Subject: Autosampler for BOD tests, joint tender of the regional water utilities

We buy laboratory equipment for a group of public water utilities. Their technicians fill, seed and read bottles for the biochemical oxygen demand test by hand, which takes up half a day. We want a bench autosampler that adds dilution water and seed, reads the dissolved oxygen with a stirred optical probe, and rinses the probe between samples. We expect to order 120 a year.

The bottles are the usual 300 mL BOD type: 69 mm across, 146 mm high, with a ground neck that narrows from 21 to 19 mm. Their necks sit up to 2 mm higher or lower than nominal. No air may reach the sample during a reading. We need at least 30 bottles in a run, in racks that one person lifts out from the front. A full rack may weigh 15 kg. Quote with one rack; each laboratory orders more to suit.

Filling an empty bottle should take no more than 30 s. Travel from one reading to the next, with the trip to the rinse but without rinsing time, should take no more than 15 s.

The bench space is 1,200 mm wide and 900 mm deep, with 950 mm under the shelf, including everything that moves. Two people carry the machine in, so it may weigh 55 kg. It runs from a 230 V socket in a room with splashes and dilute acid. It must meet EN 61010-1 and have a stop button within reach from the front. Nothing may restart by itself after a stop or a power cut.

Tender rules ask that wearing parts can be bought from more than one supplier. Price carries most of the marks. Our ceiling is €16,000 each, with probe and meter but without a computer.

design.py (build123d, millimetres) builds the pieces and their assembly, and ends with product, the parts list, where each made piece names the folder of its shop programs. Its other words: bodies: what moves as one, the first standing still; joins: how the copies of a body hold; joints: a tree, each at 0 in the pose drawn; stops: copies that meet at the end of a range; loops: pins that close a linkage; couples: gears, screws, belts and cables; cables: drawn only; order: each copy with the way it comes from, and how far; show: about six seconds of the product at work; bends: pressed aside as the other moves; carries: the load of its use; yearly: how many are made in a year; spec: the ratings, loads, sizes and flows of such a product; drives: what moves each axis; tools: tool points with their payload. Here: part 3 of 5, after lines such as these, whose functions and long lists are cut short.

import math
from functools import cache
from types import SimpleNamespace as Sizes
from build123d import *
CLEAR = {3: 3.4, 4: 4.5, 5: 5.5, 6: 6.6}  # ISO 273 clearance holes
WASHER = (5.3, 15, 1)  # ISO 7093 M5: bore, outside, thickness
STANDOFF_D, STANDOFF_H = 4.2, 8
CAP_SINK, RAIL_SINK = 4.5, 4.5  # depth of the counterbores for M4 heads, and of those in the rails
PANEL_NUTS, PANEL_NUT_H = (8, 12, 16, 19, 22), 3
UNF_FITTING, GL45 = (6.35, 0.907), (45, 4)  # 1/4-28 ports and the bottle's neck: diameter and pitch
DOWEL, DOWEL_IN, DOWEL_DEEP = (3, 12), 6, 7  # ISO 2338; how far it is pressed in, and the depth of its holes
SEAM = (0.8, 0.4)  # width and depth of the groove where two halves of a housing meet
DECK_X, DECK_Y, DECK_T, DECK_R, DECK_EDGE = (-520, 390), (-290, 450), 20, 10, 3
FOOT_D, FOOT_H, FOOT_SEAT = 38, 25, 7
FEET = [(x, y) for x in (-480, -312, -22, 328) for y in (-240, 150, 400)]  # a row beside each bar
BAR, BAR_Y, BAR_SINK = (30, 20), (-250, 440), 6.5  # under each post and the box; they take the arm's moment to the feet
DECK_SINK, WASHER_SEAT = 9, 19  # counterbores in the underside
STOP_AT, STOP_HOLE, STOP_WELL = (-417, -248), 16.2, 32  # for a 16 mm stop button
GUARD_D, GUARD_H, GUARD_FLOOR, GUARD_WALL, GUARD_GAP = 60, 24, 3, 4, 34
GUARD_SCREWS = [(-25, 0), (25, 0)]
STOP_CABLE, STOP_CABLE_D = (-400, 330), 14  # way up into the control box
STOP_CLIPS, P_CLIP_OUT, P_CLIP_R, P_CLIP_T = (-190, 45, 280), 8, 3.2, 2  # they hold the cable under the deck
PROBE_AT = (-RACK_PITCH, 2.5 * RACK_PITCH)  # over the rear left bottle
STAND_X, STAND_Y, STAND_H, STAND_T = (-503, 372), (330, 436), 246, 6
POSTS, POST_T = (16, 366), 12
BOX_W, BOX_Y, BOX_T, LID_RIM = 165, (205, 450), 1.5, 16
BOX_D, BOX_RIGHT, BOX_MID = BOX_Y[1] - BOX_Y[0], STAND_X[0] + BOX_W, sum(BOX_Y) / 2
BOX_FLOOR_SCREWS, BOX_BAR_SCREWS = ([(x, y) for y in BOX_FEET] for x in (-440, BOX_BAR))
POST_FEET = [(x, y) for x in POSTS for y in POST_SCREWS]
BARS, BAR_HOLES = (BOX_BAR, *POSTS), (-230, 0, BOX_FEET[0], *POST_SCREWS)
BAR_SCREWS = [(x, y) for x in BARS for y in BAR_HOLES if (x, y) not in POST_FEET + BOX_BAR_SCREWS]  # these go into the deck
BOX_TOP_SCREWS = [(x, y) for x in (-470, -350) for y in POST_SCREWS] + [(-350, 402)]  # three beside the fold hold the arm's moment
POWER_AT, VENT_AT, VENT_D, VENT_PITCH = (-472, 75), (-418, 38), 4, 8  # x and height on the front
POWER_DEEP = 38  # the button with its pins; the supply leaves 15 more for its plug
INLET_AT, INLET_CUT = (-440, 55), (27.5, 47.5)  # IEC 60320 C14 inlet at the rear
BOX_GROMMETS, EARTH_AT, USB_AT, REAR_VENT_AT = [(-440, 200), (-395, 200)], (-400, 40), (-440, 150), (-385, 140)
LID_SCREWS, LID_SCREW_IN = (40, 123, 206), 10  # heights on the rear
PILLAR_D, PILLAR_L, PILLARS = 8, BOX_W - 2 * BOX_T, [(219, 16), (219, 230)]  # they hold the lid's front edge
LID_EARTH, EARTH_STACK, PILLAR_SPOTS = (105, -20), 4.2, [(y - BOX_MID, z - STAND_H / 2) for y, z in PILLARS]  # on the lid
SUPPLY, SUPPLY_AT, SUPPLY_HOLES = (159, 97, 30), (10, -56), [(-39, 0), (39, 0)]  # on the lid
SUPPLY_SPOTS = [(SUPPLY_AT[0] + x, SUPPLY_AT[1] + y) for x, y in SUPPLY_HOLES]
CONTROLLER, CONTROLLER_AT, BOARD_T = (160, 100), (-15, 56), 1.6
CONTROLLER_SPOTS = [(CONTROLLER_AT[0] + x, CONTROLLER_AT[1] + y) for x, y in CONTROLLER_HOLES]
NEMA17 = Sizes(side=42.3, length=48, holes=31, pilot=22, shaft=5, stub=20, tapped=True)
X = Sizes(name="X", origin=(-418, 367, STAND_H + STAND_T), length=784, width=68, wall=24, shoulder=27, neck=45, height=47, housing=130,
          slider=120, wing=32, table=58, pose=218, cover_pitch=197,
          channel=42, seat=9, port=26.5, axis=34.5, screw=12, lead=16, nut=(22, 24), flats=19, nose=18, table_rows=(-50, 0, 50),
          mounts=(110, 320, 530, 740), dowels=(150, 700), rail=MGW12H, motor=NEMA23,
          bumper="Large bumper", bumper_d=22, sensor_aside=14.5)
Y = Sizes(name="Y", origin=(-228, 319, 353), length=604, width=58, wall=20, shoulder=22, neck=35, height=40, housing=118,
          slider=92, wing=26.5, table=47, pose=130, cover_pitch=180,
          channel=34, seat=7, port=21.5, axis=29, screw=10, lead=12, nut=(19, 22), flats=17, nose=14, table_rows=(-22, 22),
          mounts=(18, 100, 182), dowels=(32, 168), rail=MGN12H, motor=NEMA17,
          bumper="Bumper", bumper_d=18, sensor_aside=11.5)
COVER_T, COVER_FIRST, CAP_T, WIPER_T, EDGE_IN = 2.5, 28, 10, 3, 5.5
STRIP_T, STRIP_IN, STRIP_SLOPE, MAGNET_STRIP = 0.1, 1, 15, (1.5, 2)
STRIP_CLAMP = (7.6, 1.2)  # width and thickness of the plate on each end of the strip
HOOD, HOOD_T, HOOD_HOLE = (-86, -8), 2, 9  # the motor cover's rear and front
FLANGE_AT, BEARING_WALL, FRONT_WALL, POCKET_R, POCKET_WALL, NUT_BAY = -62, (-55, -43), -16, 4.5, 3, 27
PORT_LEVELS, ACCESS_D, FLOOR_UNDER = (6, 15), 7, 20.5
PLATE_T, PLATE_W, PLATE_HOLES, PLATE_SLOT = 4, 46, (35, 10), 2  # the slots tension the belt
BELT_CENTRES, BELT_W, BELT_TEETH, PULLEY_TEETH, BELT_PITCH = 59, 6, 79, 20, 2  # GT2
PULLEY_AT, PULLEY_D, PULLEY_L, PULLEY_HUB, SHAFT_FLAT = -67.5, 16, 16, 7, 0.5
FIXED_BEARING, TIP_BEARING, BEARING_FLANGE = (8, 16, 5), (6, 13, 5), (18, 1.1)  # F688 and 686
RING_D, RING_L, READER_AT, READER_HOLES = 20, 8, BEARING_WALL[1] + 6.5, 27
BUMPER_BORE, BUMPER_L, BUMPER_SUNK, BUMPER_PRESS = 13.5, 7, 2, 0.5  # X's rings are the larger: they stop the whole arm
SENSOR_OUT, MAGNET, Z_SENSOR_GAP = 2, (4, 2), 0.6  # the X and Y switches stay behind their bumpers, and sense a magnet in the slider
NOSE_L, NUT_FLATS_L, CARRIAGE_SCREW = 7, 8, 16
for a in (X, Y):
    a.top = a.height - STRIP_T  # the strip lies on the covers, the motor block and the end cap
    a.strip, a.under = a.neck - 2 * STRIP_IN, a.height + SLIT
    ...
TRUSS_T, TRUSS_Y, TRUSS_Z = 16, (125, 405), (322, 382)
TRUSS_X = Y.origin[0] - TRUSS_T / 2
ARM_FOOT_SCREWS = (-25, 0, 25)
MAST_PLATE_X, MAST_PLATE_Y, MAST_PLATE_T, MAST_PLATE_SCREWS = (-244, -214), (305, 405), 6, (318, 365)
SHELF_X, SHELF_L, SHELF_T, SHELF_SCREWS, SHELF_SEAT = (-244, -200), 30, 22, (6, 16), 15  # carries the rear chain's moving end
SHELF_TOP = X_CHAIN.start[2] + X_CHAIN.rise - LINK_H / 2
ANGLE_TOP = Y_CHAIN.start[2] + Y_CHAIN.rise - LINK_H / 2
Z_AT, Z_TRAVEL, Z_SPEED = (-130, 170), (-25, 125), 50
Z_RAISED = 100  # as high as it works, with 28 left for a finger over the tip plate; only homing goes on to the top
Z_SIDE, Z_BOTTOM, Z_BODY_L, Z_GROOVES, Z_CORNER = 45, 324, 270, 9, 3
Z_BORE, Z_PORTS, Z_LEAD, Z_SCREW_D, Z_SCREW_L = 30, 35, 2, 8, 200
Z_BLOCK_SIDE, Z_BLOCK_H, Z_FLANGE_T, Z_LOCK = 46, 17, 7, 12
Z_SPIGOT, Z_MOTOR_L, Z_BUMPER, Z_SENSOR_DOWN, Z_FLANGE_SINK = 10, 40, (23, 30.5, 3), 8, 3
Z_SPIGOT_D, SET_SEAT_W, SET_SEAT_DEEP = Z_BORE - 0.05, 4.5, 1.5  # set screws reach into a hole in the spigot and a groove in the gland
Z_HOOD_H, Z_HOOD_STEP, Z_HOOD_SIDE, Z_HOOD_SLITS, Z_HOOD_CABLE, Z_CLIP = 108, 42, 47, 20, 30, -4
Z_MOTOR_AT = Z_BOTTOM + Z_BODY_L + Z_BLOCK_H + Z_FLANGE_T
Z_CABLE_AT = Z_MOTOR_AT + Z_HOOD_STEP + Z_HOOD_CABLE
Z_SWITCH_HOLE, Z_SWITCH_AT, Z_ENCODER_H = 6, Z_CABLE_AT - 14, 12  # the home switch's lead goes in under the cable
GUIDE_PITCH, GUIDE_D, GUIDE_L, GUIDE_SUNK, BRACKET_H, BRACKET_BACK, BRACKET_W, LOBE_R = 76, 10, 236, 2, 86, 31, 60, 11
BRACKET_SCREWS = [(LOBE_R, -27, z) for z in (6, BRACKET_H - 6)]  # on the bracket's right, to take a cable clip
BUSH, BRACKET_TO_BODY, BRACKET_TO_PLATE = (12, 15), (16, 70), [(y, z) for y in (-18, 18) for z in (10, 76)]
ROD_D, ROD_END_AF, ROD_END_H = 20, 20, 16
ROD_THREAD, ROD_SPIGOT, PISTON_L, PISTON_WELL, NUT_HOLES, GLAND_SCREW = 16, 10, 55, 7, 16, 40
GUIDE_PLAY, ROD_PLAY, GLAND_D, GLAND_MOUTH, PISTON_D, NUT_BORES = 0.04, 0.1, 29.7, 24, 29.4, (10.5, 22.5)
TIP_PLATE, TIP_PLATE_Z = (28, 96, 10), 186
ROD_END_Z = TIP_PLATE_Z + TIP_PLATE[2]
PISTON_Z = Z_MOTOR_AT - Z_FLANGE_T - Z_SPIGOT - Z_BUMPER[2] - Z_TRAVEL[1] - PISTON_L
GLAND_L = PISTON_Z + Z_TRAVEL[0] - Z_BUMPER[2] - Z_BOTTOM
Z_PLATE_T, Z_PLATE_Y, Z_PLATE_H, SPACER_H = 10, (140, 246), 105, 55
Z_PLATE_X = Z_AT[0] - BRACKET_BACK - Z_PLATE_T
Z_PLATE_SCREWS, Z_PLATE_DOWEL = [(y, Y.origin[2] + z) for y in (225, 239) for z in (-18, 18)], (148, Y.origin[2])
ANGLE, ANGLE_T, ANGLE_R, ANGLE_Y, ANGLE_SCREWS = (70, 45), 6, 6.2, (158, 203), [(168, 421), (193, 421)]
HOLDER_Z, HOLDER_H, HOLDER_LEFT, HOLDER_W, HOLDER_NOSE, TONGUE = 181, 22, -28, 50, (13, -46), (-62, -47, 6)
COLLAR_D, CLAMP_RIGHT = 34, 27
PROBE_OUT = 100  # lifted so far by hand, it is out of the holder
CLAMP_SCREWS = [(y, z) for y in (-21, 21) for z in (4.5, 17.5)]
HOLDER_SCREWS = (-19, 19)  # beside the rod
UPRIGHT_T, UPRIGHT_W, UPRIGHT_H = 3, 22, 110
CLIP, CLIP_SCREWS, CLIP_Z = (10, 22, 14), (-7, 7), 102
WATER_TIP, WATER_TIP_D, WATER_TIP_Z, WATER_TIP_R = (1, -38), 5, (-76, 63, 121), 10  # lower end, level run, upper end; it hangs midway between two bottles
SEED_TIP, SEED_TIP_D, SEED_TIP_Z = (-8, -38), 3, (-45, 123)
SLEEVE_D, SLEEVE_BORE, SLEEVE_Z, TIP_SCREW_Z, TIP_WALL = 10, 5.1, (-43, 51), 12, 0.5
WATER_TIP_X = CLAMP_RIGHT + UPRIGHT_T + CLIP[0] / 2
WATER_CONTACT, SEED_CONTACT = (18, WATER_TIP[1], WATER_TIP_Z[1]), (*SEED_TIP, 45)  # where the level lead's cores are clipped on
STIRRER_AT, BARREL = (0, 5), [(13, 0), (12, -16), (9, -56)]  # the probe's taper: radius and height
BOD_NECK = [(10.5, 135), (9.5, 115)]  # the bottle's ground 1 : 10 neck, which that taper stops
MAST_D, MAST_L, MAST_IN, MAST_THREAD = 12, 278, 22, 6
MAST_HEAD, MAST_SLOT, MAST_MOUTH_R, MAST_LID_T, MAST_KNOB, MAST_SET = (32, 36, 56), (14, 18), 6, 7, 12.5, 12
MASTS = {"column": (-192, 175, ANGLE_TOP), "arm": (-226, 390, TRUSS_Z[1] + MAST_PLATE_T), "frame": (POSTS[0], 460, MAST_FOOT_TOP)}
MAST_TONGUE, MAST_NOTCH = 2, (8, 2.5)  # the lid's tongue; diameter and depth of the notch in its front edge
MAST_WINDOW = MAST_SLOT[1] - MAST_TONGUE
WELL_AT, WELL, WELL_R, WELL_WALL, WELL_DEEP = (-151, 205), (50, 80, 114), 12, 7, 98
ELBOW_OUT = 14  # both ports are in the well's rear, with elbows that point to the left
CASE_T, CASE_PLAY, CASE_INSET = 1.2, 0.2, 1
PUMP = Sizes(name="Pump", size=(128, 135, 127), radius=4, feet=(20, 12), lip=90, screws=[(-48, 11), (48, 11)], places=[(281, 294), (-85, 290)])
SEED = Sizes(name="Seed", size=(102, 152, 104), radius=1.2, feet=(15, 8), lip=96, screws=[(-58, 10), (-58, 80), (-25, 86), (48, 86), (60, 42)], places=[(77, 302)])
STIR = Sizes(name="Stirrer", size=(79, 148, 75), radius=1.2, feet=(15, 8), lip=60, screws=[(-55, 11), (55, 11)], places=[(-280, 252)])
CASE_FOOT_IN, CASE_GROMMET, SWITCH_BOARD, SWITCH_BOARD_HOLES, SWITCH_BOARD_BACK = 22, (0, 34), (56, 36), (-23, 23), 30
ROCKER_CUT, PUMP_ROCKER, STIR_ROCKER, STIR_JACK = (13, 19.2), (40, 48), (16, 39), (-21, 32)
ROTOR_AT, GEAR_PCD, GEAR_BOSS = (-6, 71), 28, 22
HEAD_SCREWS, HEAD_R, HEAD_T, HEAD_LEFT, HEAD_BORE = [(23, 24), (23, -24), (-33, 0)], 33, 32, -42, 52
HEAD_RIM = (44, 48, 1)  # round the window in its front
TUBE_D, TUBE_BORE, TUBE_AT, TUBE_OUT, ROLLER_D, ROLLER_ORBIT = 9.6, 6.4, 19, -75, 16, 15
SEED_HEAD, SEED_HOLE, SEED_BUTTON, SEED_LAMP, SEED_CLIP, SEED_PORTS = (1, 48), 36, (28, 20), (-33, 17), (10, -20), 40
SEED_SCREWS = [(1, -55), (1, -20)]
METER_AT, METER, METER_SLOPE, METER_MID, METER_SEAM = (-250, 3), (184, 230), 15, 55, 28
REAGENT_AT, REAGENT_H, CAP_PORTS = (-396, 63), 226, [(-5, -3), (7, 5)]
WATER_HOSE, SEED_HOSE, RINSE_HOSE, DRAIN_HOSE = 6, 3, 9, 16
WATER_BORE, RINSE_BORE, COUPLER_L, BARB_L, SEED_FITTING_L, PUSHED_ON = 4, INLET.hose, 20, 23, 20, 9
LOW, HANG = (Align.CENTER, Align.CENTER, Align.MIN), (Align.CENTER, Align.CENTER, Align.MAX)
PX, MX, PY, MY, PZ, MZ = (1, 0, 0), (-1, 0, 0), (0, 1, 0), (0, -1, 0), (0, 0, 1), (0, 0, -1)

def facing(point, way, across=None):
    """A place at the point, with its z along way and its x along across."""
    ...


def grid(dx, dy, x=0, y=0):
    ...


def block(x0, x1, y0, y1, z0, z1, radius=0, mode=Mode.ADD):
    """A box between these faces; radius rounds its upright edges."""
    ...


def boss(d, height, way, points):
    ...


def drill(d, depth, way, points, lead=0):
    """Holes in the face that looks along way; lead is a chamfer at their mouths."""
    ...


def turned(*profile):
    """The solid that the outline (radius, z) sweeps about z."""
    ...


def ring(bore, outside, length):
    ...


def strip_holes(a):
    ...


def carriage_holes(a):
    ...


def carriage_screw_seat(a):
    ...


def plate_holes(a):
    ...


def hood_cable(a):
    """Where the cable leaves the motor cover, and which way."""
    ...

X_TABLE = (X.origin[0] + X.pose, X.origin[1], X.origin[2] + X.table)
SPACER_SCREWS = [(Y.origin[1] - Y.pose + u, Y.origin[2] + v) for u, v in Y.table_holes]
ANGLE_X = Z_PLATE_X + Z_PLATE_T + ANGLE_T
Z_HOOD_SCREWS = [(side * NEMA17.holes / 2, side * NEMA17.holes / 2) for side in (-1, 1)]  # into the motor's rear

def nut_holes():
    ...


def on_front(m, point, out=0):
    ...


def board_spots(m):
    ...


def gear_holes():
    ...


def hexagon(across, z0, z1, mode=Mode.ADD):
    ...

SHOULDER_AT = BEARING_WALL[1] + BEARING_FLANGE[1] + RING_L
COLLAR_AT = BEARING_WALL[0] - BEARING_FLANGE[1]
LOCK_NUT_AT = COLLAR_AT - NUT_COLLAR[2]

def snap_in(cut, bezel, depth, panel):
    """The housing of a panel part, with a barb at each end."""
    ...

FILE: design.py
def make_inlet():
    with BuildPart() as inlet:
        add(snap_in(INLET_CUT, (31, 51.5, 3), 24, BOX_T))
        block(-12, 12, -21.5, -5.5, -13, 3, 3, Mode.SUBTRACT)
        with Locations((-7, -15, -13), (7, -15, -13), (0, -11, -13)):
            Box(2, 4, 13, align=LOW)  # pins
        block(-11, 11, -3, 3.6, 3, 4)  # fuse drawer
        block(-9.5, 9.5, 8, 20, 3, 6.5, 1)  # rocker
        with Locations((-7, -15, -24), (7, -15, -24), (0, -11, -24)):
            Box(0.8, 4.8, 8, align=HANG)  # tabs
    return inlet.part


def make_rocker():
    with BuildPart() as rocker:
        add(snap_in(ROCKER_CUT, (15, 21, 2), 12.5, CASE_T))
        with BuildSketch(Plane.YZ):
            Polygon((-7.5, 2), (7.5, 2), (7.5, 5), (0, 3.8), (-7.5, 5), align=None)
        extrude(amount=5, both=True)
        with Locations(*[(x, 0, -12.5) for x in (-4, 0, 4)]):
            Box(0.8, 4.8, 7.5, align=HANG)
    return rocker.part


def make_panel_part(barrel, bezel, depth, face):
    """A round panel part with a threaded barrel; its face stands out, or is sunk if negative."""
    r = barrel / 2
    return turned((0, -depth), (r - 1, -depth), (r - 1, -12), (r, -12), (r, 0), (bezel / 2, 0), (bezel / 2, 1), (bezel / 2 - 1, 2),
                  (0.7 * r, 2), (0.7 * r, 1), (0.65 * r, 1), (0.65 * r, 2 + face), (0, 2 + face))


def make_stop_body():
    with BuildPart() as body:
        add(turned((0, -9.5), (8, -9.5), (8, 0), (10, 0), (10, 4), (9, 5), (6.5, 5), (6.5, 13), (0, 13)))
        block(-5.5, 5.5, -5.5, 5.5, -28, -9.5, 1)  # two contact blocks
        with Locations((0, 0, -28)):
            with GridLocations(6, 8, 2, 2):
                Box(2.8, 0.5, 6, align=HANG)
    return body.part


def make_stop_head():
    with BuildPart() as head:
        boss(30, 14, PZ, [(0, 0, 13)])
        fillet(head.edges().group_by(Axis.Z)[-1], 5)
        fillet(head.edges().group_by(Axis.Z)[0], 1.5)
    return head.part


# ================================================================ bought: pumps
def make_gear_motor():
    with BuildPart() as motor:
        add(turned((0, -90), (16, -90), (17.9, -88), (17.9, -34), (17, -33), (18, -33), (18, 0), (GEAR_BOSS / 2, 0), (GEAR_BOSS / 2, 2.5), (4.05, 2.5), (4.05, -10), (0, -10)))
        drill(3, 7, PZ, [(x - ROTOR_AT[0], y - ROTOR_AT[1]) for x, y in gear_holes()])
        with Locations((-12, 0, -90), (12, 0, -90)):
            Box(0.6, 4, 6, align=HANG)
    return motor.part


def make_gear_shaft():
    with BuildPart() as shaft:
        boss(8, 29.8, PZ, [(0, 0, -9.8)])
        block(3, 5, -5, 5, 5, 20, mode=Mode.SUBTRACT)
    return shaft.part


TUBE_ORBIT = (HEAD_BORE - TUBE_D) / 2


def make_pump_head():
    """Its back is z = 0."""
    with BuildPart() as head:
        with BuildSketch() as outline:
            Circle(HEAD_R)
            with Locations((HEAD_LEFT, 0)):
                RectangleRounded(-HEAD_LEFT + 8, 2 * HEAD_R - 4, 7, align=(Align.MIN, Align.CENTER))
            with Locations(*HEAD_SCREWS[:2]):
                Circle(6.5)
        extrude(amount=HEAD_T)
        fillet(head.edges().group_by(Axis.Z)[-1], 1.5)
        with BuildSketch(Plane.XY.offset(TUBE_AT)):  # the seam between its halves
            Circle(2 * HEAD_R)
            add(offset(outline.sketch, -SEAM[1], mode=Mode.PRIVATE), mode=Mode.SUBTRACT)
        extrude(amount=SEAM[0] / 2, both=True, mode=Mode.SUBTRACT)
        add(Pos(0, 0, HEAD_T) * ring(*HEAD_RIM))
        drill(36, 3, MZ, [(0, 0, 0)])  # clears the motor's screws
        drill(12.2, HEAD_T, MZ, [(0, 0, 0)])
        drill(HEAD_BORE, 21, MZ, [(0, 0, TUBE_AT - 10.5)])
        drill(TUBE_D, -HEAD_LEFT, MX, [(HEAD_LEFT, side * TUBE_ORBIT, TUBE_AT) for side in (-1, 1)])
        drill(CLEAR[4], HEAD_T, MZ, HEAD_SCREWS)
    return head.part


def make_pump_rotor():
    with BuildPart() as rotor:
        for z in (TUBE_AT - 9, TUBE_AT + 7):
            with BuildSketch(Plane.XY.offset(z)) as cheek:
                RegularPolygon(ROLLER_ORBIT + 12, 3, rotation=180)
                fillet(cheek.vertices(), 6)
            extrude(amount=2)
        with Locations((0, 0, TUBE_AT)):
            with PolarLocations(ROLLER_ORBIT, 3, 180):
                Cylinder(ROLLER_D / 2, 13)
                Cylinder(2.5, 19)
        boss(12, HEAD_T - 4, PZ, [(0, 0, 4)])
        boss(17, 1, PZ, [(0, 0, TUBE_AT + 9)])  # retaining ring
        with BuildSketch(Plane.XY.offset(4)):  # takes the motor's D shaft
            Circle(4.02)
            with Locations((3.02, 0)):
                Rectangle(4, 10, align=(Align.MIN, Align.CENTER), mode=Mode.SUBTRACT)
        extrude(amount=16, mode=Mode.SUBTRACT)
    return rotor.part


def make_pump_tube():
    with BuildPart() as tube:
        with BuildLine(Plane.XY.offset(TUBE_AT)):
            Line((TUBE_OUT, TUBE_ORBIT), (0, TUBE_ORBIT))
            ThreePointArc((0, TUBE_ORBIT), (TUBE_ORBIT, 0), (0, -TUBE_ORBIT))
            Line((0, -TUBE_ORBIT), (TUBE_OUT, -TUBE_ORBIT))
        with BuildSketch(Plane(origin=(TUBE_OUT, TUBE_ORBIT, TUBE_AT), z_dir=PX)):
            Circle(TUBE_D / 2)
            Circle(TUBE_BORE / 2, mode=Mode.SUBTRACT)
        sweep()
    return tube.part


def make_hose_coupler(hose):
    """From the pump's tube, below z = 0, to a hose of that bore."""
    r, bore, tube = hose / 2, hose / 2 - 0.6, TUBE_BORE / 2
    return turned((bore, -12), (tube - 0.3, -12), (tube + 0.4, -6), (tube, -6), (tube, 0), (5.5, 0), (5.5, 3), (4, 3), (4, 6), (5.5, 6), (5.5, 9),
                  (r, 9), (r, 14), (r + 0.5, 14), (r - 0.2, COUPLER_L), (bore, COUPLER_L))


def make_hose_barb(port):
    """An elbow, with its barb along x. Its taper thread seals on PTFE tape, and is drawn straight"""
    r, thread = port.hose / 2, port.thread / 2
    stem = turned((0, -WELL_WALL), (thread, -WELL_WALL), (thread, 5), (r + 1, 5), (r + 1, ELBOW_OUT + r + 1), (0, ELBOW_OUT + r + 1))
    nipple = turned((0, 0), (r, 0), (r, 12), (r + 0.6, 12), (r, 17), (r + 0.6, 17), (r - 0.2, BARB_L), (0, BARB_L))
    with BuildPart() as barb:
        hexagon(port.across, 0, 5)
        add([stem, facing((0, 0, ELBOW_OUT), PX) * nipple])
        drill(port.hose - 1, WELL_WALL + ELBOW_OUT + r - 0.5, MZ, [(0, 0, -WELL_WALL)])
        drill(port.hose - 1.5, BARB_L, PX, [(BARB_L, 0, ELBOW_OUT)])
    return barb.part


def make_seed_pump():
    """Motor and base of the piston pump, in its case's coordinates."""
    x, front, z = on_front(SEED, SEED_HEAD, -CASE_T - 1)
    with BuildPart() as pump:
        block(x - 18, x + 18, front, front + 62, CASE_T, z + 21, 3)
        boss(35, 45, PY, [(x, front + 62, z)])
        drill(4, 8, MZ, [(x, y, CASE_T) for x, y in SEED_SCREWS])
    return pump.part


def make_seed_head():
    """Its ceramic piston runs along z; the ports look along x."""
    with BuildPart() as head:
        Cylinder(10, 22, align=LOW)
        with BuildSketch(Plane.XY.offset(22)):
            SlotOverall(32, 16, 90)
            Circle(10)
        extrude(amount=4)
        boss(5.5, 2, PZ, [(0, side * 11.5, 26) for side in (-1, 1)])
        drill(9, 1, PZ, [(0, 0, 26)])
        for way in (PX, MX):
            drill(6.35, 6, way, [(way[0] * 10, 0, 15)])  # 1/4-28 ports
    return head.part


def make_seed_fitting():
    bore, r = SEED_HOSE / 2 + 0.05, UNF_FITTING[0] / 2
    return turned((bore, -6), (r, -6), (r, 6), (4.5, 6), (4.5, SEED_FITTING_L), (bore, SEED_FITTING_L))


def make_seed_barb():
    """It seals on the floor of the suction port, and the hose from the bottle is stretched over it."""
    r, hose, root = UNF_FITTING[0] / 2, WATER_BORE / 2, SEED_FITTING_L - PUSHED_ON
    with BuildPart() as barb:
        add(turned((0, -6), (r, -6), (r, root), (hose, root), (hose, root + 4), (hose + 0.5, root + 4), (hose - 0.2, SEED_FITTING_L), (0, SEED_FITTING_L)))
        hexagon(8, 4, root)
        drill(2, SEED_FITTING_L + 6, PZ, [(0, 0, SEED_FITTING_L)])
    return barb.part


# ================================================================ bought: probe, meter and bottles
PROBE_ROWS = [(0, 25, 22), (20, 24.5, 21.5), (42, 22, 20), (58, 20.5, 19), (67, 22, 20), (74, 21, 19), (78, 16, 14)]  # height, half width, half depth


def make_probe_body():
    with BuildPart() as body:
        for z, a, b in PROBE_ROWS:
            with BuildSketch(Plane.XY.offset(HOLDER_H + z)):
                Ellipse(a, b)
        loft()
        with Locations((3, 0, HOLDER_H + 77)):
            Cone(7, 3.2, 30, align=LOW)  # strain relief
        with Locations((-10, 0, HOLDER_H + 77)):
            Cone(3.5, 2, 15, align=LOW)  # the stirrer's switch
    return body.part


def make_probe_barrel():
    with BuildPart() as barrel:
        add(turned((0, HOLDER_H), (COLLAR_D / 2, HOLDER_H), (COLLAR_D / 2, 0), *BARREL, (0, -56)))
        boss(11, 9, MZ, [(0, -3, -56)])  # sensor cap
        drill(2.1, 20, MZ, [(*STIRRER_AT, -56)])
    return barrel.part


def make_stirrer_shaft():
    return turned((0, -70), (1, -70), (1, -36.2), (0, -36.2))


def make_stirrer_paddle():
    with BuildPart() as paddle:
        block(-3.5, 3.5, -0.8, 0.8, -76, -68, 0.5)
        boss(4, 6, MZ, [(0, 0, -65.5)])
        drill(1.95, 4.5, PZ, [(0, 0, -65.5)])
    return paddle.part


METER_FACE = Plane(origin=(0, 0, METER_MID), x_dir=PX, z_dir=(0, -math.sin(math.radians(METER_SLOPE)), math.cos(math.radians(METER_SLOPE))))
METER_DISPLAY = (0, 57, 76, 58)
METER_KEYS = [(-46, -26), (-46, -42), (-46, -58), (-8, -42), (-8, -58), (54, -9), (56, -44), (-29, 8), (29, 8)]


def make_meter():
    width, length = METER
    with BuildPart() as meter:
        block(-width / 2, width / 2, -length / 2, length / 2, 3, 100, 14)
        split(bisect_by=METER_FACE, keep=Keep.BOTTOM)
        fillet(meter.faces().sort_by(Axis.Z)[-1].edges(), 8)
        fillet(meter.edges().group_by(Axis.Z)[0], 4)
        boss(14, 3, PZ, grid(width - 44, length - 44))
        with BuildSketch(METER_FACE):
            with Locations(METER_DISPLAY[:2]):
                Rectangle(*METER_DISPLAY[2:])
        extrude(amount=-2, mode=Mode.SUBTRACT)
        with BuildSketch(METER_FACE):  # the seam round the key pad, which runs out at the rear
            with Locations((0, 20)):
                RectangleRounded(width - 26, length + 16, 4)
                RectangleRounded(width - 28, length + 14, 3, mode=Mode.SUBTRACT)
        extrude(amount=-0.6, mode=Mode.SUBTRACT)
        with BuildSketch(Plane.XY.offset(METER_SEAM).rotated((METER_SLOPE / 2, 0, 0))):  # and that between its shells
            Rectangle(2 * width, 2 * length)
            RectangleRounded(width - 2 * SEAM[1], length / math.cos(math.radians(METER_SLOPE / 2)) - 2 * SEAM[1], 14, mode=Mode.SUBTRACT)
        extrude(amount=SEAM[0], mode=Mode.SUBTRACT)
    return meter.part


def make_meter_display():
    with BuildPart() as display:
        with BuildSketch(METER_FACE.offset(-2)):
            with Locations(METER_DISPLAY[:2]):
                Rectangle(*METER_DISPLAY[2:])
        extrude(amount=1.2)
    return display.part


def make_meter_keys():
    with BuildPart() as keys:
        with BuildSketch(METER_FACE):
            with Locations(*METER_KEYS):
                RectangleRounded(24, 10, 2)
            with Locations((29, -44)):
                Circle(14)
                Rectangle(30, 2, mode=Mode.SUBTRACT)
        extrude(amount=1.2)
    return keys.part


def glass(radius, straight, shoulder, neck, wall, mouth):
    """A bottle: straight sides, a round shoulder up to (r, z), and its neck's outside and inside as points."""
    r, z = shoulder
    with BuildPart() as bottle:
        with BuildSketch(Plane.XZ):
            with BuildLine():
                FilletPolyline((0, 0), (radius, 0), (radius, straight), radius=5)
                Spline((radius, straight), (r, z), tangents=((0, 1), (-0.75, 0.66)))
                Polyline((r, z), *neck, *mouth, (r - wall, z - 1))
                Spline((r - wall, z - 1), (radius - wall, straight), tangents=((0.75, -0.66), (0, -1)))
                Polyline((radius - wall, straight), (radius - wall, wall + 2), (0, wall + 2), (0, 0))
            make_face()
        revolve(axis=Axis.Z)
    return bottle.part


def make_bod_bottle():
    return glass(34.5, 80, (13.5, 115), [(14.5, 134), (19, 144), (19, 146)], 2.5, [(16.5, 146), *BOD_NECK])


def make_reagent_bottle():
    return glass(50.5, 128, (21, 192), [(21, 205), (22.5, 205), (22.5, REAGENT_H)], 3, [(17, REAGENT_H), (17, 196)])


def make_reagent_cap():
    with BuildPart() as cap:
        add(turned((22.5, -21), (26.5, -21), (26.5, 3), (24.5, 5), (0, 5), (0, 0), (22.5, 0)))
        with Locations((0, 0, -18)):
            with PolarLocations(26.9, 30):
                Cylinder(1.1, 24, align=LOW, mode=Mode.SUBTRACT)
        boss(11, 2, PZ, [(x, y, 5) for x, y in CAP_PORTS])
        drill(6.5, 7, MZ, CAP_PORTS)
    return cap.part


# ================================================================ placing, and the order of assembly
PLACES, BODIES, JOINS, GROUPS = {}, {"frame": []}, [], []
JOINTS, STOPS, COUPLES, LOOPS, DRIVES, BENDS = [], [], [], [], [], []
SCREW_KINDS = {"Screw": "ISO4762", "Button screw": "ISO7380", "Countersunk screw": "ISO10642", "Set screw": "ISO4026", "Tapping screw": "TAPPING"}
HERE = Location()

class Unit:
    """A sub-assembly: it places copies in its own frame, and notes the order in which they go in."""

    def __init__(self, name, frame, body):
        self.name, self.frame, self.body, self.steps = name, frame, body, []

    def point(self, point):
        return [round(v, 4) for v in (self.frame * Pos(*point)).position]

    def way(self, way):
        return [round(v - origin, 4) for v, origin in zip(self.point(way), self.point((0, 0, 0)))]

    def aside(self, name, frame=HERE, body=None):
        return Unit(name, self.frame * frame, body or self.body)

    def place(self, piece, *places, body=None):
        placed = PLACES.setdefault(piece, [])
        names = [f"{piece}-{len(placed) + k + 1}" for k in range(len(places))]
        placed += [self.frame * at for at in places]
        BODIES.setdefault(body or self.body, []).extend(names)
        return names

    def step(self, names, way=PZ, travel=60, path=None, in_place=None):
        how = {"in_place": in_place} if in_place else {"path": [self.way(move) for move in path]} if path else {"from": self.way(way), "travel": travel}
        self.steps.append({"put": names, **how})

    def put(self, piece, *places, body=None, join=None, **how):
        """One step; gives the first copy's name. join: (copy, kind)."""
        names = self.place(piece, *places, body=body)
        self.step(names, **how)
        JOINS.extend([name, *join] for name in names if join)
        return names[0]

    def screws(self, piece, way, points, travel=70, body=None, join=None):
        return self.put(piece, *[facing(p, way) for p in points], way=way, travel=travel, body=body, join=join)

    def fit(self, unit, **how):
        GROUPS.append({"group": unit.name, "steps": unit.steps})
        self.step(["@" + unit.name], **how)

    def joint(self, name, kind, on, moves, at, axis, **more):
        JOINTS.append({"name": name, "type": kind, "on": on, "moves": moves, "at": self.point(at), "axis": self.way(axis), **more})


def back(way):
    return tuple(-v for v in way)


def panel_mount(unit, piece, nut, at, way, panel, deep=30):
    """A part that goes through a panel from outside, and its nut."""
    unit.put(piece, facing(at, way), way=way)
    unit.put(nut, facing(Vector(at) - Vector(way) * panel, back(way)), way=back(way), travel=deep)


def grommets(unit, piece, host, way, points, across=None):
    unit.put(piece, *[facing(p, way, across) for p in points], way=way, travel=20, join=(host, "snap"))


def earth_stud(unit, host, at, way, *lugs):
    """A stud that is pressed into a sheet, and for each lug a terminal that points that way, a washer and a nut."""
    unit.put("Earth stud", facing(at, way), way=back(way), join=(host, "press"))
    for k, lug in enumerate(lugs):
        seat = Vector(at) + Vector(way) * (BOX_T + k * EARTH_STACK)
        unit.put("Ring terminal", facing(seat, way, lug), way=way)
        unit.screws("Toothed washer", way, [seat + Vector(way) * 0.5])
        unit.screws("Earth nut", way, [seat + Vector(way)])


def board_mount(unit, piece, host, at, spots):
    unit.screws("Standoff", PZ, spots, join=(host, "press"))
    unit.put(piece, Pos(*at, STANDOFF_H), travel=150)
    unit.screws("Button screw M3x6", PZ, [(x, y, STANDOFF_H + BOARD_T) for x, y in spots])


def deck_screws(main, length, points):
    main.screws("Washer M5", MZ, [(x, y, DECK_SINK - DECK_T) for x, y in points])
    main.screws(f"Screw M5x{length}", MZ, [(x, y, DECK_SINK - DECK_T - WASHER[2]) for x, y in points], 90)


def bar_screws(main, length, points):
    main.screws(f"Screw M6x{length}", MZ, [(x, y, BAR_SINK - BAR[1] - DECK_T) for x, y in points])


def dowels(unit, host, way, points, body=None):
    """Pressed into the face that looks along way."""
    unit.screws("Dowel", way, [Vector(p) - Vector(way) * DOWEL_IN for p in points], 20, body, (host, "press"))


def build_deck(main):
    main.put("Deck", HERE)
    main.put("Deck foot", *[Pos(x, y, -DECK_T) for x, y in FEET], way=MZ)
    main.screws("Screw M6x20", MZ, [(x, y, -DECK_T - FOOT_SEAT) for x, y in FEET])
    main.put("Deck bar", *[Pos(x, 0, -DECK_T) for x in BARS], way=MZ)
    bar_screws(main, 25, BAR_SCREWS)
    main.put("Deck sleeve", *[Pos(x, y, -DECK_T) for x, y in POST_FEET + BOX_BAR_SCREWS])


def build_stop_button(main):
    stop = main.aside("stop button", Pos(*STOP_AT))
    stop.put("Stop guard", HERE)
    stop.step([*stop.place("Stop button", Pos(0, 0, GUARD_FLOOR)), *stop.place("Stop mushroom", Pos(0, 0, GUARD_FLOOR))])
    stop.screws("Panel nut M16", MZ, [(0, 0, 0)])
    main.fit(stop)
    main.screws("Tapping screw 2.9x19", MZ, [(STOP_AT[0] + x, STOP_AT[1] + y, DECK_SINK - DECK_T) for x, y in GUARD_SCREWS])
    clips = [(STOP_CABLE[0] - P_CLIP_OUT, y) for y in STOP_CLIPS]
    main.put("P clip", *[facing((x, y, -DECK_T), MZ, PX) for x, y in clips], way=MZ)
    main.screws("Tapping screw 2.9x9.5", MZ, [(x, y, -DECK_T - P_CLIP_T) for x, y in clips])


LID_FRAME = facing((STAND_X[0], BOX_MID, STAND_H / 2), PX, PY)


def build_control_box(main):
    front, rear = BOX_Y
    box = main.aside("control box")
    shell = box.put("Control box", facing((BOX_RIGHT, BOX_MID, STAND_H / 2), MX, MY))
    box.screws("Clinch nut M5", PZ, [(x, y, BOX_T) for x, y in BOX_FLOOR_SCREWS], join=(shell, "press"))
    box.screws("Clinch nut M6", PZ, [(x, y, BOX_T) for x, y in BOX_BAR_SCREWS], join=(shell, "press"))
    box.screws("Clinch nut M5", MZ, [(x, y, STAND_H - BOX_T) for x, y in BOX_TOP_SCREWS], join=(shell, "press"))
    box.put("Pillar stud", *[facing((BOX_RIGHT, y, z), MX) for y, z in PILLARS], way=PX, join=(shell, "press"))
    earth_stud(box, shell, (EARTH_AT[0], rear, EARTH_AT[1]), MY, PZ, PX)
    box.put("Mains inlet", facing((INLET_AT[0], rear, INLET_AT[1]), PY, MX), way=PY, join=(shell, "snap"))
    panel_mount(box, "Power button", "Panel nut M19", (POWER_AT[0], front, POWER_AT[1]), MY, BOX_T, POWER_DEEP + PANEL_NUT_H)
    panel_mount(box, "USB socket", "Panel nut M22", (USB_AT[0], rear, USB_AT[1]), PY, BOX_T)
    for piece, (x, z) in zip(("Axis grommet", "Module grommet"), BOX_GROMMETS):
        grommets(box, piece, shell, PY, [(x, rear, z)], MX)
    grommets(box, "Floor grommet", shell, PZ, [(*STOP_CABLE, BOX_T)])
    box.screws("Lid pillar", MX, [(BOX_RIGHT - BOX_T, y, z) for y, z in PILLARS], BOX_W)
    lid = box.aside("box lid", LID_FRAME)
    sheet = lid.put("Box lid", HERE)
    earth_stud(lid, sheet, (*LID_EARTH, 0), PZ, MY)
    board_mount(lid, "Controller board", sheet, CONTROLLER_AT, CONTROLLER_SPOTS)
    lid.put("Power supply", Pos(*SUPPLY_AT, BOX_T))
    lid.screws("Button screw M3x4", MZ, SUPPLY_SPOTS)
    box.fit(lid, way=MX)
    box.screws("Tapping screw 2.9x6.5", PY, [(STAND_X[0] + LID_SCREW_IN, rear, z) for z in LID_SCREWS])
    box.screws("Button screw M4x8", MX, [(STAND_X[0], y, z) for y, z in PILLARS])
    main.fit(box)
    deck_screws(main, 16, BOX_FLOOR_SCREWS)
    bar_screws(main, 40, BOX_BAR_SCREWS)


def build_stand(main):
    main.put("Post", *[Pos(x, 0) for x in POSTS])
    bar_screws(main, 45, POST_FEET)
    main.put("Stand plate", Pos(0, 0, STAND_H))
    for length, points in ((10, BOX_TOP_SCREWS), (16, POST_FEET)):
        main.screws(f"Countersunk screw M5x{length}", PZ, [(x, y, STAND_H + STAND_T) for x, y in points])


def fit_pulley(unit, piece, height, shaft, turn, body):
    """Its set screw bears on the shaft's flat."""
    at = facing((PULLEY_AT, 0, height), MX, PZ) * Rot(0, 0, turn)
    name = unit.put(piece, at, way=MX, body=body)
    set_screw = at * facing((shaft / 2 - SHAFT_FLAT + 4, 0, PULLEY_HUB / 2 + 0.5), PX)
    unit.put("Set screw M3x4", set_screw, way=tuple(set_screw.z_axis.direction), body=body)
    return name


def fit_bearing(unit, piece, at, shaft, **how):
    """Gives its inner ring's name."""
    rings = unit.place(piece + " outer ring", at) + unit.place(piece + " inner ring", at, body=shaft)
    unit.step(rings, **how)
    return rings[1]


def plug_seat(a):
    return (sum(BEARING_WALL) / 2, 0, a.top)


def build_axis(main, a, frame, fixed, moving, force, speed):
    """A ball screw slider, built on the bench; its slide's value counts away from the motor."""
    n, joint, end = a.name, a.name.lower(), a.slider / 2
    screw, rotor = f"{joint} screw", f"{joint} rotor"
    axis = main.aside(f"{n} axis", frame, fixed)
    base = axis.put(f"{n} base", HERE)
    axis.put(f"{n} rail", Pos(a.length / 2, 0, a.seat))
    axis.screws("Screw M{}x{}".format(*a.rail.screw), PZ, [(u, 0, a.seat + a.rail.height - RAIL_SINK) for u in a.rail_holes])
    for side in (1, -1):
        axis.put(f"{n} carriage", Pos(a.pose + side * a.carriage_at, 0, a.seat), way=MX, travel=a.pose + a.slider, body=moving)
    covers = axis.place(f"{n} left cover", HERE) + axis.place(f"{n} right cover", HERE)
    axis.step(covers)
    axis.screws("Button screw M3x8", PZ, [(u, side * a.edge, a.shoulder) for u in a.cover_holes for side in (-1, 1)])
    for side, cover in zip((1, -1), covers):
        axis.put(f"{n} magnet strip", Pos(a.length / 2, side * (a.neck / 2 - COVER_T + MAGNET_STRIP[0] / 2), a.top), join=(cover, "glue"))
    dowels(axis, base, MZ, [(u, a.edge, 0) for u in a.dowels])
    dowels(axis, base, MX, [(0, v, w) for v, w in a.block_dowels])

    block = axis.aside(f"{n} motor block")
    housing = block.put(f"{n} motor block", HERE)
    block.screws("Home switch", PX, [(SENSOR_OUT, *a.sensor)])
    block.put("Switch nut", facing((FRONT_WALL, *a.sensor), MX, PY), path=[(-8, 0, 0), (0, 0, 45)])
    near_bumper = block.screws(a.bumper, PX, [(-BUMPER_SUNK, 0, a.axis)], join=(housing, "press"))
    fit_bearing(block, "Fixed bearing", facing((BEARING_WALL[1] + BEARING_FLANGE[1], 0, a.axis), MX), screw, path=[(8, 0, 0), (0, 0, 40)])
    block.put("Bearing spacer", facing((COLLAR_AT + FIXED_BEARING[2], 0, a.axis), PX), way=MX, body=screw)
    fit_bearing(block, "Fixed bearing", facing((COLLAR_AT, 0, a.axis), PX), screw, way=MX)
    block.put("Encoder reader", Pos(READER_AT, 0, a.floor))
    block.screws("Screw M3x8", PZ, [(READER_AT, side * READER_HOLES / 2, a.floor + 3) for side in (-1, 1)])
    block.put("Axis plug", Pos(*plug_seat(a)), join=(housing, "glue"))
    axis.fit(block, way=MX)
    axis.screws("Screw M3x25", MX, [(FRONT_WALL, side * a.port, w) for side in (-1, 1) for w in PORT_LEVELS], 110)

    table = axis.aside(f"{n} slider", body=moving)  # the nut is tightened in it on the bench
    slider = table.put(f"{n} slider", Pos(a.pose, 0))
    table.screws("Magnet", MX, [(a.pose - end, *a.sensor)], join=(slider, "glue"))
    pad = table.put("Slide pad", Pos(a.pose, 0, a.bridge), join=(slider, "glue"))
    if a.table_dowels:
        dowels(table, slider, PZ, [(a.pose + u, v, a.table) for u, v in a.table_dowels])
    ball_screw = table.place(f"{n} ball screw", facing((0, 0, a.axis), PX, PZ), body=screw) + table.place(f"{n} ball nut", facing((a.pose + end, 0, a.axis), PX, PY))
    table.step(ball_screw, PX, a.length)
    axis.put("Pole ring", facing((SHOULDER_AT - RING_L, 0, a.axis), PX), body=screw, join=(ball_screw[0], "glue"))
    axis.fit(table, way=PX, travel=a.length + 110)
    axis.screws("Nut collar", MX, [(COLLAR_AT, 0, a.axis)], body=screw)
    axis.screws("Lock nut", MX, [(LOCK_NUT_AT, 0, a.axis)], body=screw)
    tip_ring = fit_bearing(axis, "Tip bearing", facing((a.length + BUMPER_SUNK, 0, a.axis), PX), screw, way=PX)
    JOINS.append([tip_ring, ball_screw[0], "glue"])
    screw_pulley = fit_pulley(axis, "Driven pulley", a.axis, TIP_BEARING[0], 0, screw)

    dowels(axis, base, PX, [(a.length, v, w) for v, w in a.cap_dowels])
    cap = axis.aside(f"{n} end cap")
    lid = cap.put(f"{n} end cap", Pos(a.length, 0))
    far_bumper = cap.screws(a.bumper, MX, [(a.length + BUMPER_SUNK, 0, a.axis)], join=(lid, "press"))
    axis.fit(cap, way=PX)
    axis.screws("Screw M4x16", PX, [(a.length + CAP_T - CAP_SINK, v, w) for v, w in a.cap_screws])
    # the slider is screwed to its carriages only now, where the screw between its bearings has put it
    axis.screws(f"Screw M3x{CARRIAGE_SCREW}", PZ, [(a.pose + u, v, carriage_screw_seat(a)) for u, v in carriage_holes(a)], body=moving)

    drive, half_tooth = axis.aside(f"{n} motor"), 180 / PULLEY_TEETH
    flange = facing((FLANGE_AT, 0, a.motor_axis), MX, PZ)
    motor = drive.place(f"{n} motor", flange) + drive.place(f"{n} motor shaft", flange * Rot(0, 0, half_tooth), body=rotor)
    drive.step(motor)
    drive.put(f"{n} motor plate", facing((FLANGE_AT, 0, 0), MX, MY), way=MX)
    holes = grid(a.motor.holes, a.motor.holes, 0, a.motor_axis)
    if a.motor.tapped:
        drive.screws("Screw M3x8", MX, [(FLANGE_AT - PLATE_T, v, w) for v, w in holes])
    else:
        drive.screws("Screw M4x10", PX, [(FLANGE_AT + 5, v, w) for v, w in holes])
    motor_pulley = fit_pulley(drive, f"{n} motor pulley", a.motor_axis, a.motor.shaft, half_tooth, rotor)
    axis.fit(drive, way=MX, travel=110)
    axis.screws("Screw M3x10", MX, [(FLANGE_AT - PLATE_T, v, w) for v, w in plate_holes(a)])
    belt = axis.put("Belt", facing((PULLEY_AT - (PULLEY_L + PULLEY_HUB) / 2, 0, a.axis), MX, PZ), in_place="wound")  # looped over both pulleys before the motor plate is drawn up

    strip = axis.put(f"{n} strip", Pos(0, 0, a.top))
    axis.put(f"{n} strip clamp", *[Pos(u, 0, a.height) for u, v in strip_holes(a)[::2]])
    axis.screws("Button screw M3x6", PZ, [(u, v, a.height + STRIP_CLAMP[1]) for u, v in strip_holes(a)])
    wipers = axis.place(f"{n} wiper", Pos(a.pose + end, 0), Pos(a.pose - end, 0) * Rot(0, 0, 180), body=moving)
    axis.step(wipers)
    BENDS.extend([strip, other] for other in (slider, pad, *wipers))
    for way in (PX, MX):
        axis.screws("Button screw M3x8", way, [(a.pose + way[0] * (end + WIPER_T), v, w) for v, w in a.wiper_holes], 20, moving)
    hood = axis.put(f"{n} motor cover", HERE, travel=140)
    axis.screws("Button screw M3x6", MX, [(HOOD[0], v, w) for v, w in a.hood_screws])
    point, way = hood_cable(a)
    grommets(axis, "Cable entry", hood, way, [point])

    axis.joint(joint, "slide", fixed, moving, (a.pose, 0, a.carriage_top), PX, range=a.travel, after={"z": Z_RAISED})
    axis.joint(screw, "hinge", fixed, screw, (BEARING_WALL[1], 0, a.axis), PX)
    axis.joint(rotor, "hinge", fixed, rotor, (FLANGE_AT, 0, a.motor_axis), PX)
    STOPS.extend([{"joint": joint, "at": a.travel[0], "between": [slider, near_bumper]}, {"joint": joint, "at": a.travel[1], "between": [ball_screw[1], far_bumper]}])
    COUPLES.append({"follows": screw, "drive": joint, "ratio": -360 / a.lead, "between": ball_screw, "unit": True})
    COUPLES.append({"follows": rotor, "drive": screw, "between": [motor_pulley, screw_pulley], "belt": belt})
    DRIVES.append({"joint": joint, "by": motor, "rated": force, "peak": 150, "speed": speed})
    return axis


def build_mast(unit, name, kind, seat):
    """The rod, on its screw from below."""
    x, y, z = MASTS[name]
    unit.put("Mast", Pos(x, y, z))
    unit.screws(f"{kind} M{MAST_THREAD}x16", MZ, [(x, y, z - seat)])


def mast_window(name):
    """The middle of the way through its head."""
    x, y, z = MASTS[name]
    return x, y, z + MAST_L - MAST_IN + MAST_HEAD[2] - MAST_TONGUE - MAST_WINDOW / 2


def build_mast_head(main, name):
    x, y, z = MASTS[name]
    z += MAST_L - MAST_IN
    main.put("Mast head", Pos(x, y, z), body=name)
    main.screws("Set screw M4x8", PX, [(x + MAST_D / 2 + 8, y, z + MAST_SET)], 20, name)
    main.put("Mast grommet", Pos(*mast_window(name)), body=name)
    main.put("Mast lid", Pos(x, y, z + MAST_HEAD[2]), body=name)
    main.screws("Thumb screw", PZ, [(x, y + MAST_KNOB, z + MAST_HEAD[2] + MAST_LID_T)], body=name)


X_FRAME, Y_FRAME = Pos(*X.origin), facing(Y.origin, PX, MY)


def build_arm(main):
    root = main.aside("arm root", body="arm")
    root.put("Truss", Pos(TRUSS_X, 0))
    root.put("Arm foot", Pos(*X_TABLE), way=MZ)
    root.screws("Screw M5x14", MZ, [(TRUSS_X, X_TABLE[1] + y, X_TABLE[2] + 5.5) for y in ARM_FOOT_SCREWS])
    main.fit(root)
    main.screws("Screw M4x16", PZ, [(X_TABLE[0] + u, X_TABLE[1] + v, TRUSS_Z[0] - CAP_SINK) for u, v in X.table_holes], 90, "arm")
    main.fit(build_axis(main, Y, Y_FRAME, "arm", "column", 80, 400), path=[(10, 0, 0), (0, 0, 90)])
    main.screws("Screw M4x16", MX, [(TRUSS_X, Y.origin[1] - u, Y.origin[2] + side * Y.edge) for u in Y.mounts for side in (-1, 1)], body="arm")
    mast = main.aside("arm mast", body="arm")
    mast.put("Mast plate", Pos(0, 0, TRUSS_Z[1]))
    build_mast(mast, "arm", "Countersunk screw", MAST_PLATE_T)
    main.fit(mast)
    main.screws("Screw M4x12", PZ, [(TRUSS_X, y, TRUSS_Z[1] + MAST_PLATE_T) for y in MAST_PLATE_SCREWS], body="arm")
    main.put("Chain shelf", Pos(0, 0, SHELF_TOP), way=PY, body="arm")
    main.screws("Screw M4x25", PY, [(TRUSS_X, TRUSS_Y[1] + SHELF_SEAT, SHELF_TOP - z) for z in SHELF_SCREWS], body="arm")


def build_z_drive(column):
    drive, flange_z = column.aside("Z drive"), Z_MOTOR_AT - Z_FLANGE_T
    face, nut_z = facing((0, 0, Z_MOTOR_AT), MZ, PX), PISTON_Z + PISTON_L - PISTON_WELL
    motor = drive.place("Z motor", face) + drive.place("Lead screw", face, body="z screw")
    encoder = drive.place("Z encoder", face * Pos(0, 0, -Z_MOTOR_L))
    drive.step(motor + encoder)
    drive.put("Axis plug", Pos(0, 0, Z_MOTOR_AT + Z_MOTOR_L + Z_ENCODER_H) * Rot(0, 0, 90), join=(encoder[0], "glue"))
    flange = drive.put("Z flange", Pos(0, 0, flange_z), way=MZ, travel=Z_SCREW_L + 20)
    drive.screws("Screw M3x8", MZ, [(x, y, flange_z + Z_FLANGE_SINK) for x, y in grid(NEMA17.holes, NEMA17.holes)])
    bumper = drive.screws("Z bumper", MZ, [(0, 0, flange_z - Z_SPIGOT)], Z_SCREW_L, join=(flange, "glue"))
    ram = drive.aside("piston", body="head")
    piston = ram.put("Piston", Pos(0, 0, PISTON_Z))
    nut = ram.put("Lead nut", Pos(0, 0, nut_z))
    ram.screws("Screw M3x10", PZ, [(x, y, nut_z + 3.5) for x, y in nut_holes()])
    ram.put("Rod", Pos(0, 0, ROD_END_Z + ROD_END_H), way=MZ)
    drive.fit(ram, way=MZ, travel=80)
    column.fit(drive, travel=Z_MOTOR_AT - ROD_END_Z)
    column.joint("z", "slide", "column", "head", (0, 0, Z_BOTTOM + BRACKET_H / 2), PZ, range=Z_TRAVEL)
    column.joint("z screw", "hinge", "column", "z screw", (0, 0, Z_MOTOR_AT), PZ)
    STOPS.append({"joint": "z", "at": Z_TRAVEL[1], "between": [piston, bumper]})
    COUPLES.append({"follows": "z screw", "drive": "z", "ratio": -360 / Z_LEAD, "between": [motor[1], nut], "unit": True})
    DRIVES.append({"joint": "z", "by": motor, "rated": 80, "peak": 150, "speed": Z_SPEED})
    return piston


def build_column(main):
    x, y = Z_AT
    top, guides = Z_BOTTOM + Z_BODY_L, (-GUIDE_PITCH / 2, GUIDE_PITCH / 2)
    column = main.aside("Z column", Pos(x, y), "column")
    body = column.put("Z body", Pos(0, 0, Z_BOTTOM))
    column.put("Gland", Pos(0, 0, Z_BOTTOM), way=MZ, travel=GLAND_L + 10)
    for way in (PY, MY):
        column.screws("Set screw M4x8", way, [(0, way[1] * (GLAND_D / 2 - SET_SEAT_DEEP + 8), Z_BOTTOM + GLAND_SCREW)])
    bumper = column.screws("Z bumper", PZ, [(0, 0, Z_BOTTOM + GLAND_L)], Z_BODY_L, join=(body, "press"))
    column.put("Z home switch", facing((0, PISTON_D / 2 + Z_SENSOR_GAP, top - Z_SENSOR_DOWN), MY), way=PY)
    column.screws("Switch nut", PY, [(0, Z_SIDE / 2, top - Z_SENSOR_DOWN)])
    column.put("Z block", Pos(0, 0, top))
    column.screws("Screw M3x20", PZ, [(x, y, top + Z_BLOCK_H - 5) for x, y in grid(Z_PORTS, Z_PORTS)])
    STOPS.append({"joint": "z", "at": Z_TRAVEL[0], "between": [build_z_drive(column), bumper]})
    column.screws("Set screw M4x8", MY, [(0, SET_SEAT_DEEP - Z_SPIGOT_D / 2 - 8, top + Z_LOCK)])
    hood = column.put("Z motor cover", Pos(0, 0, Z_MOTOR_AT), travel=80)
    column.screws("Screw M3x8", PZ, [(x, y, Z_MOTOR_AT + Z_MOTOR_L + 4) for x, y in Z_HOOD_SCREWS], 90)
    grommets(column, "Cable entry", hood, PY, [(0, Z_HOOD_SIDE / 2, Z_CABLE_AT)])
    grommets(column, "Switch grommet", hood, PY, [(0, Z_HOOD_SIDE / 2, Z_SWITCH_AT)])
    column.put("Rod end", Pos(0, 0, ROD_END_Z), way=MZ, body="head")

    guide = column.aside("guide bracket")
    bracket = guide.put("Guide bracket", Pos(0, 0, Z_BOTTOM))
    for way, z in ((PZ, Z_BOTTOM + BRACKET_H - BUSH[1]), (MZ, Z_BOTTOM + BUSH[1])):
        guide.screws("Guide bush", way, [(0, v, z) for v in guides], join=(bracket, "press"))
    guide.screws("Button screw M3x6", PX, [(u, v, Z_BOTTOM + z) for u, v, z in BRACKET_SCREWS])
    column.fit(guide, way=MX)
    column.screws("Screw M4x10", MX, [(CAP_SINK - BRACKET_BACK, 0, Z_BOTTOM + z) for z in BRACKET_TO_BODY])
    column.put("Guide rod", *[Pos(0, v, ROD_END_Z - GUIDE_SUNK) for v in guides], way=MZ, travel=GUIDE_L, body="head")
    column.put("Tip plate", Pos(0, 0, TIP_PLATE_Z), way=MZ, body="head")
    column.screws("Screw M5x12", MZ, [(0, v, TIP_PLATE_Z + 5) for v in guides], body="head")
    column.screws("Screw M6x12", MZ, [(0, 0, TIP_PLATE_Z + 6.2)], body="head")
    column.put("Probe holder", Pos(PROBE_AT[0] - x, PROBE_AT[1] - y, HOLDER_Z), way=MZ, body="head")
    column.screws("Screw M4x12", MZ, [(0, v, HOLDER_Z) for v in HOLDER_SCREWS], body="head")

    column.put("Z plate", Pos(Z_PLATE_X - x, -y), way=MX)
    seat = Z_PLATE_X - x + CAP_SINK
    column.screws("Screw M4x12", MX, [(seat, v, Z_BOTTOM + z) for v, z in BRACKET_TO_PLATE])
    angle = main.aside("chain angle", body="column")
    angle.put("Chain angle", Pos(ANGLE_X, 0, ANGLE_TOP))
    build_mast(angle, "column", "Screw", ANGLE_T)
    column.fit(angle)
    column.screws("Screw M4x12", MX, [(seat, v - y, z) for v, z in ANGLE_SCREWS])

    spacer_x = Y.origin[0] + Y.table
    spacer = main.put("Spacer", Pos(spacer_x, 0), way=PX, body="column")
    dowels(main, spacer, PX, [(Z_PLATE_X, *Z_PLATE_DOWEL)], "column")
    main.screws("Screw M4x10", PX, [(spacer_x + CAP_SINK, v, z) for v, z in SPACER_SCREWS], body="column")
    main.fit(column, way=PX, travel=150)
    main.screws("Screw M4x16", PX, [(Z_PLATE_X + Z_PLATE_T, v, z) for v, z in Z_PLATE_SCREWS], body="column")


HEAD_FRAME = Pos(*PROBE_AT, HOLDER_Z)


def build_head(main):
    head, face = main.aside("head", HEAD_FRAME, "head"), CLAMP_RIGHT + UPRIGHT_T
    head.steps = main.steps
    head.put("Probe clamp", HERE, way=PX)
    head.put("Upright", facing((CLAMP_RIGHT, 0, 0), PX, PY), way=PX)
    head.screws("Countersunk screw M3x8", PX, [(face, 0, HOLDER_H / 2)])
    head.screws("Screw M3x40", PX, [(face, y, z) for y, z in CLAMP_SCREWS])
    probe = head.aside("probe", body="probe")
    case, motor = probe.place("Probe body", HERE), probe.place("Probe barrel", HERE) + probe.place("Stirrer shaft", Pos(*STIRRER_AT), body="stirrer")
    probe.step(case + motor)
    probe.put("Stirrer paddle", Pos(*STIRRER_AT), way=MZ, body="stirrer", join=(motor[1], "press"))
    head.fit(probe, travel=PROBE_OUT + 20)
    head.put("Tip sleeve", Pos(*WATER_TIP, SLEEVE_Z[0]), travel=80)
    head.screws("Set screw M3x6", PX, [(WATER_TIP[0] + SLEEVE_D / 2 + 6, WATER_TIP[1], TIP_SCREW_Z)])
    tip = head.aside("water tip")
    tube = tip.put("Water tip", HERE)
    tip.put("Tip clip", Pos(WATER_TIP_X, 0, CLIP_Z), join=(tube, "clamp"))
    head.fit(tip, travel=140)
    head.screws("Screw M3x14", PX, [(face + CLIP[0], y, CLIP_Z) for y in CLIP_SCREWS])
    seed = head.put("Seed tip", Pos(*SEED_TIP, SEED_TIP_Z[0]), travel=80)
    head.screws("Set screw M3x6", MY, [(SEED_TIP[0], SEED_TIP[1] - SEED_TIP_D / 2 - 6, TIP_SCREW_Z)])
    head.put("Water contact", facing(WATER_CONTACT, PX, MY), way=MY, travel=15, join=(tube, "clamp"))
    head.put("Seed contact", facing(SEED_CONTACT, PZ, MY), way=MY, travel=15, join=(seed, "clamp"))
    head.joint("float", "slide", "head", "probe", (0, 0, HOLDER_H / 2), PZ, range=(0, PROBE_OUT), comes_out=True, holds_by="load")
    STOPS.append({"joint": "float", "at": 0, "between": [case[0], "Probe holder-1"]})
    head.joint("stirrer", "hinge", "probe", "stirrer", (*STIRRER_AT, -50), PZ)
    DRIVES.append({"joint": "stirrer", "by": motor, "rated": 0.002, "peak": 0.005, "speed": 3600})


def module_frame(m, k=0):
    x, y = m.places[k]
    return Pos(x, y + m.size[1] / 2, m.feet[1])


def build_module(main, m, k, name, fill):
    """A case with its board; fill puts in what is special to it."""
    width, depth, height = m.size
    case = main.aside(name, module_frame(m, k))
    chassis = case.put(f"{m.name} chassis", HERE)
    grommets(case, "Case grommet", chassis, PY, [(CASE_GROMMET[0], depth / 2 - CASE_INSET, CASE_GROMMET[1])])
    board_mount(case, "Switch board", chassis, (0, board_spots(m)[0][1]), board_spots(m))
    fill(case, chassis)
    case.put(f"{m.name} cover", Pos(0, 0, height) * Rot(0, 180, 0), travel=height + 10)
    for way in (PX, MX):
        case.screws("Tapping screw 2.9x6.5", way, [(way[0] * width / 2, y, z) for y, z in m.screws])
    feet = case.place(f"Foot {m.feet[0]}", *[Pos(x, y) for x, y in grid(width - 2 * CASE_FOOT_IN, depth - 2 * CASE_FOOT_IN)])
    case.step(feet, MZ)
    JOINS.extend([foot, other, how] for foot in feet for other, how in ((chassis, "glue"), ("Deck-1", "rests")))
    main.fit(case, path=[(0, 0, 5), (0, -250, 0), (0, 0, 200)])


def fill_pump(case, chassis):
    rotor, face = case.name + " rotor", facing(on_front(PUMP, ROTOR_AT), MY, PX)
    bolts = [(ROTOR_AT[0] + x, ROTOR_AT[1] + z) for x, z in HEAD_SCREWS]
    case.screws("Clinch nut M4", PY, [on_front(PUMP, p, -CASE_T) for p in bolts], join=(chassis, "press"))
    case.put("Rocker switch", facing(on_front(PUMP, PUMP_ROCKER), MY, PX), way=MY, join=(chassis, "snap"))
    motor = case.place("Gear motor", face * Pos(0, 0, -CASE_T)) + case.place("Gear motor shaft", face * Pos(0, 0, -CASE_T), body=rotor)
    case.step(motor, path=[(0, 22, 0), (0, 0, 100)])
    case.screws("Button screw M3x6", MY, [on_front(PUMP, p) for p in gear_holes()])
    case.step(case.place("Pump head", face) + case.place("Pump rotor", face, body=rotor), MY)  # the rotor slips onto the D shaft
    case.screws("Screw M4x35", MY, [on_front(PUMP, p, HEAD_T) for p in bolts])
    tube = case.put("Pump tube", face, in_place="threaded")
    case.put("Rinse coupler" if case.name == "rinse pump" else "Water coupler", *[face * facing((TUBE_OUT, side * TUBE_ORBIT, TUBE_AT), MX) for side in (-1, 1)], way=MX, join=(tube, "press"))
    case.joint(case.name, "hinge", "frame", rotor, on_front(PUMP, ROTOR_AT), MY)
    DRIVES.append({"joint": case.name, "by": motor, "rated": 0.6, "peak": 1.2, "speed": 1740})


SEED_FACE = facing(on_front(SEED, SEED_HEAD, -CASE_T - 1), MY, PX) * Rot(0, 0, SEED_PORTS)
SEED_MODULE_FACE = module_frame(SEED) * SEED_FACE


def fill_seed_pump(case, chassis):
    panel_mount(case, "Prime button", "Panel nut M12", on_front(SEED, SEED_BUTTON), MY, CASE_T)
    panel_mount(case, "Power lamp", "Panel nut M8", on_front(SEED, SEED_LAMP), MY, CASE_T)
    case.step(case.place("Seed pump", HERE) + case.place("Seed pump head", SEED_FACE), path=[(0, 30, 0), (0, 0, 120)])
    case.screws("Button screw M4x8", MZ, SEED_SCREWS)
    for piece, way in (("Seed fitting", PX), ("Seed barb", MX)):
        port = SEED_FACE * facing((way[0] * 10, 0, 15), way)
        case.put(piece, port, way=tuple(port.z_axis.direction))


def fill_stirrer_box(case, chassis):
    case.put("Rocker switch", facing(on_front(STIR, STIR_ROCKER), MY, PX), way=MY, join=(chassis, "snap"))
    panel_mount(case, "Stirrer socket", "Panel nut M12", on_front(STIR, STIR_JACK), MY, CASE_T)


def on_well(port):
    return facing((0, WELL[1] / 2, port.height), PY, MX) * Rot(0, 0, -port.droop)
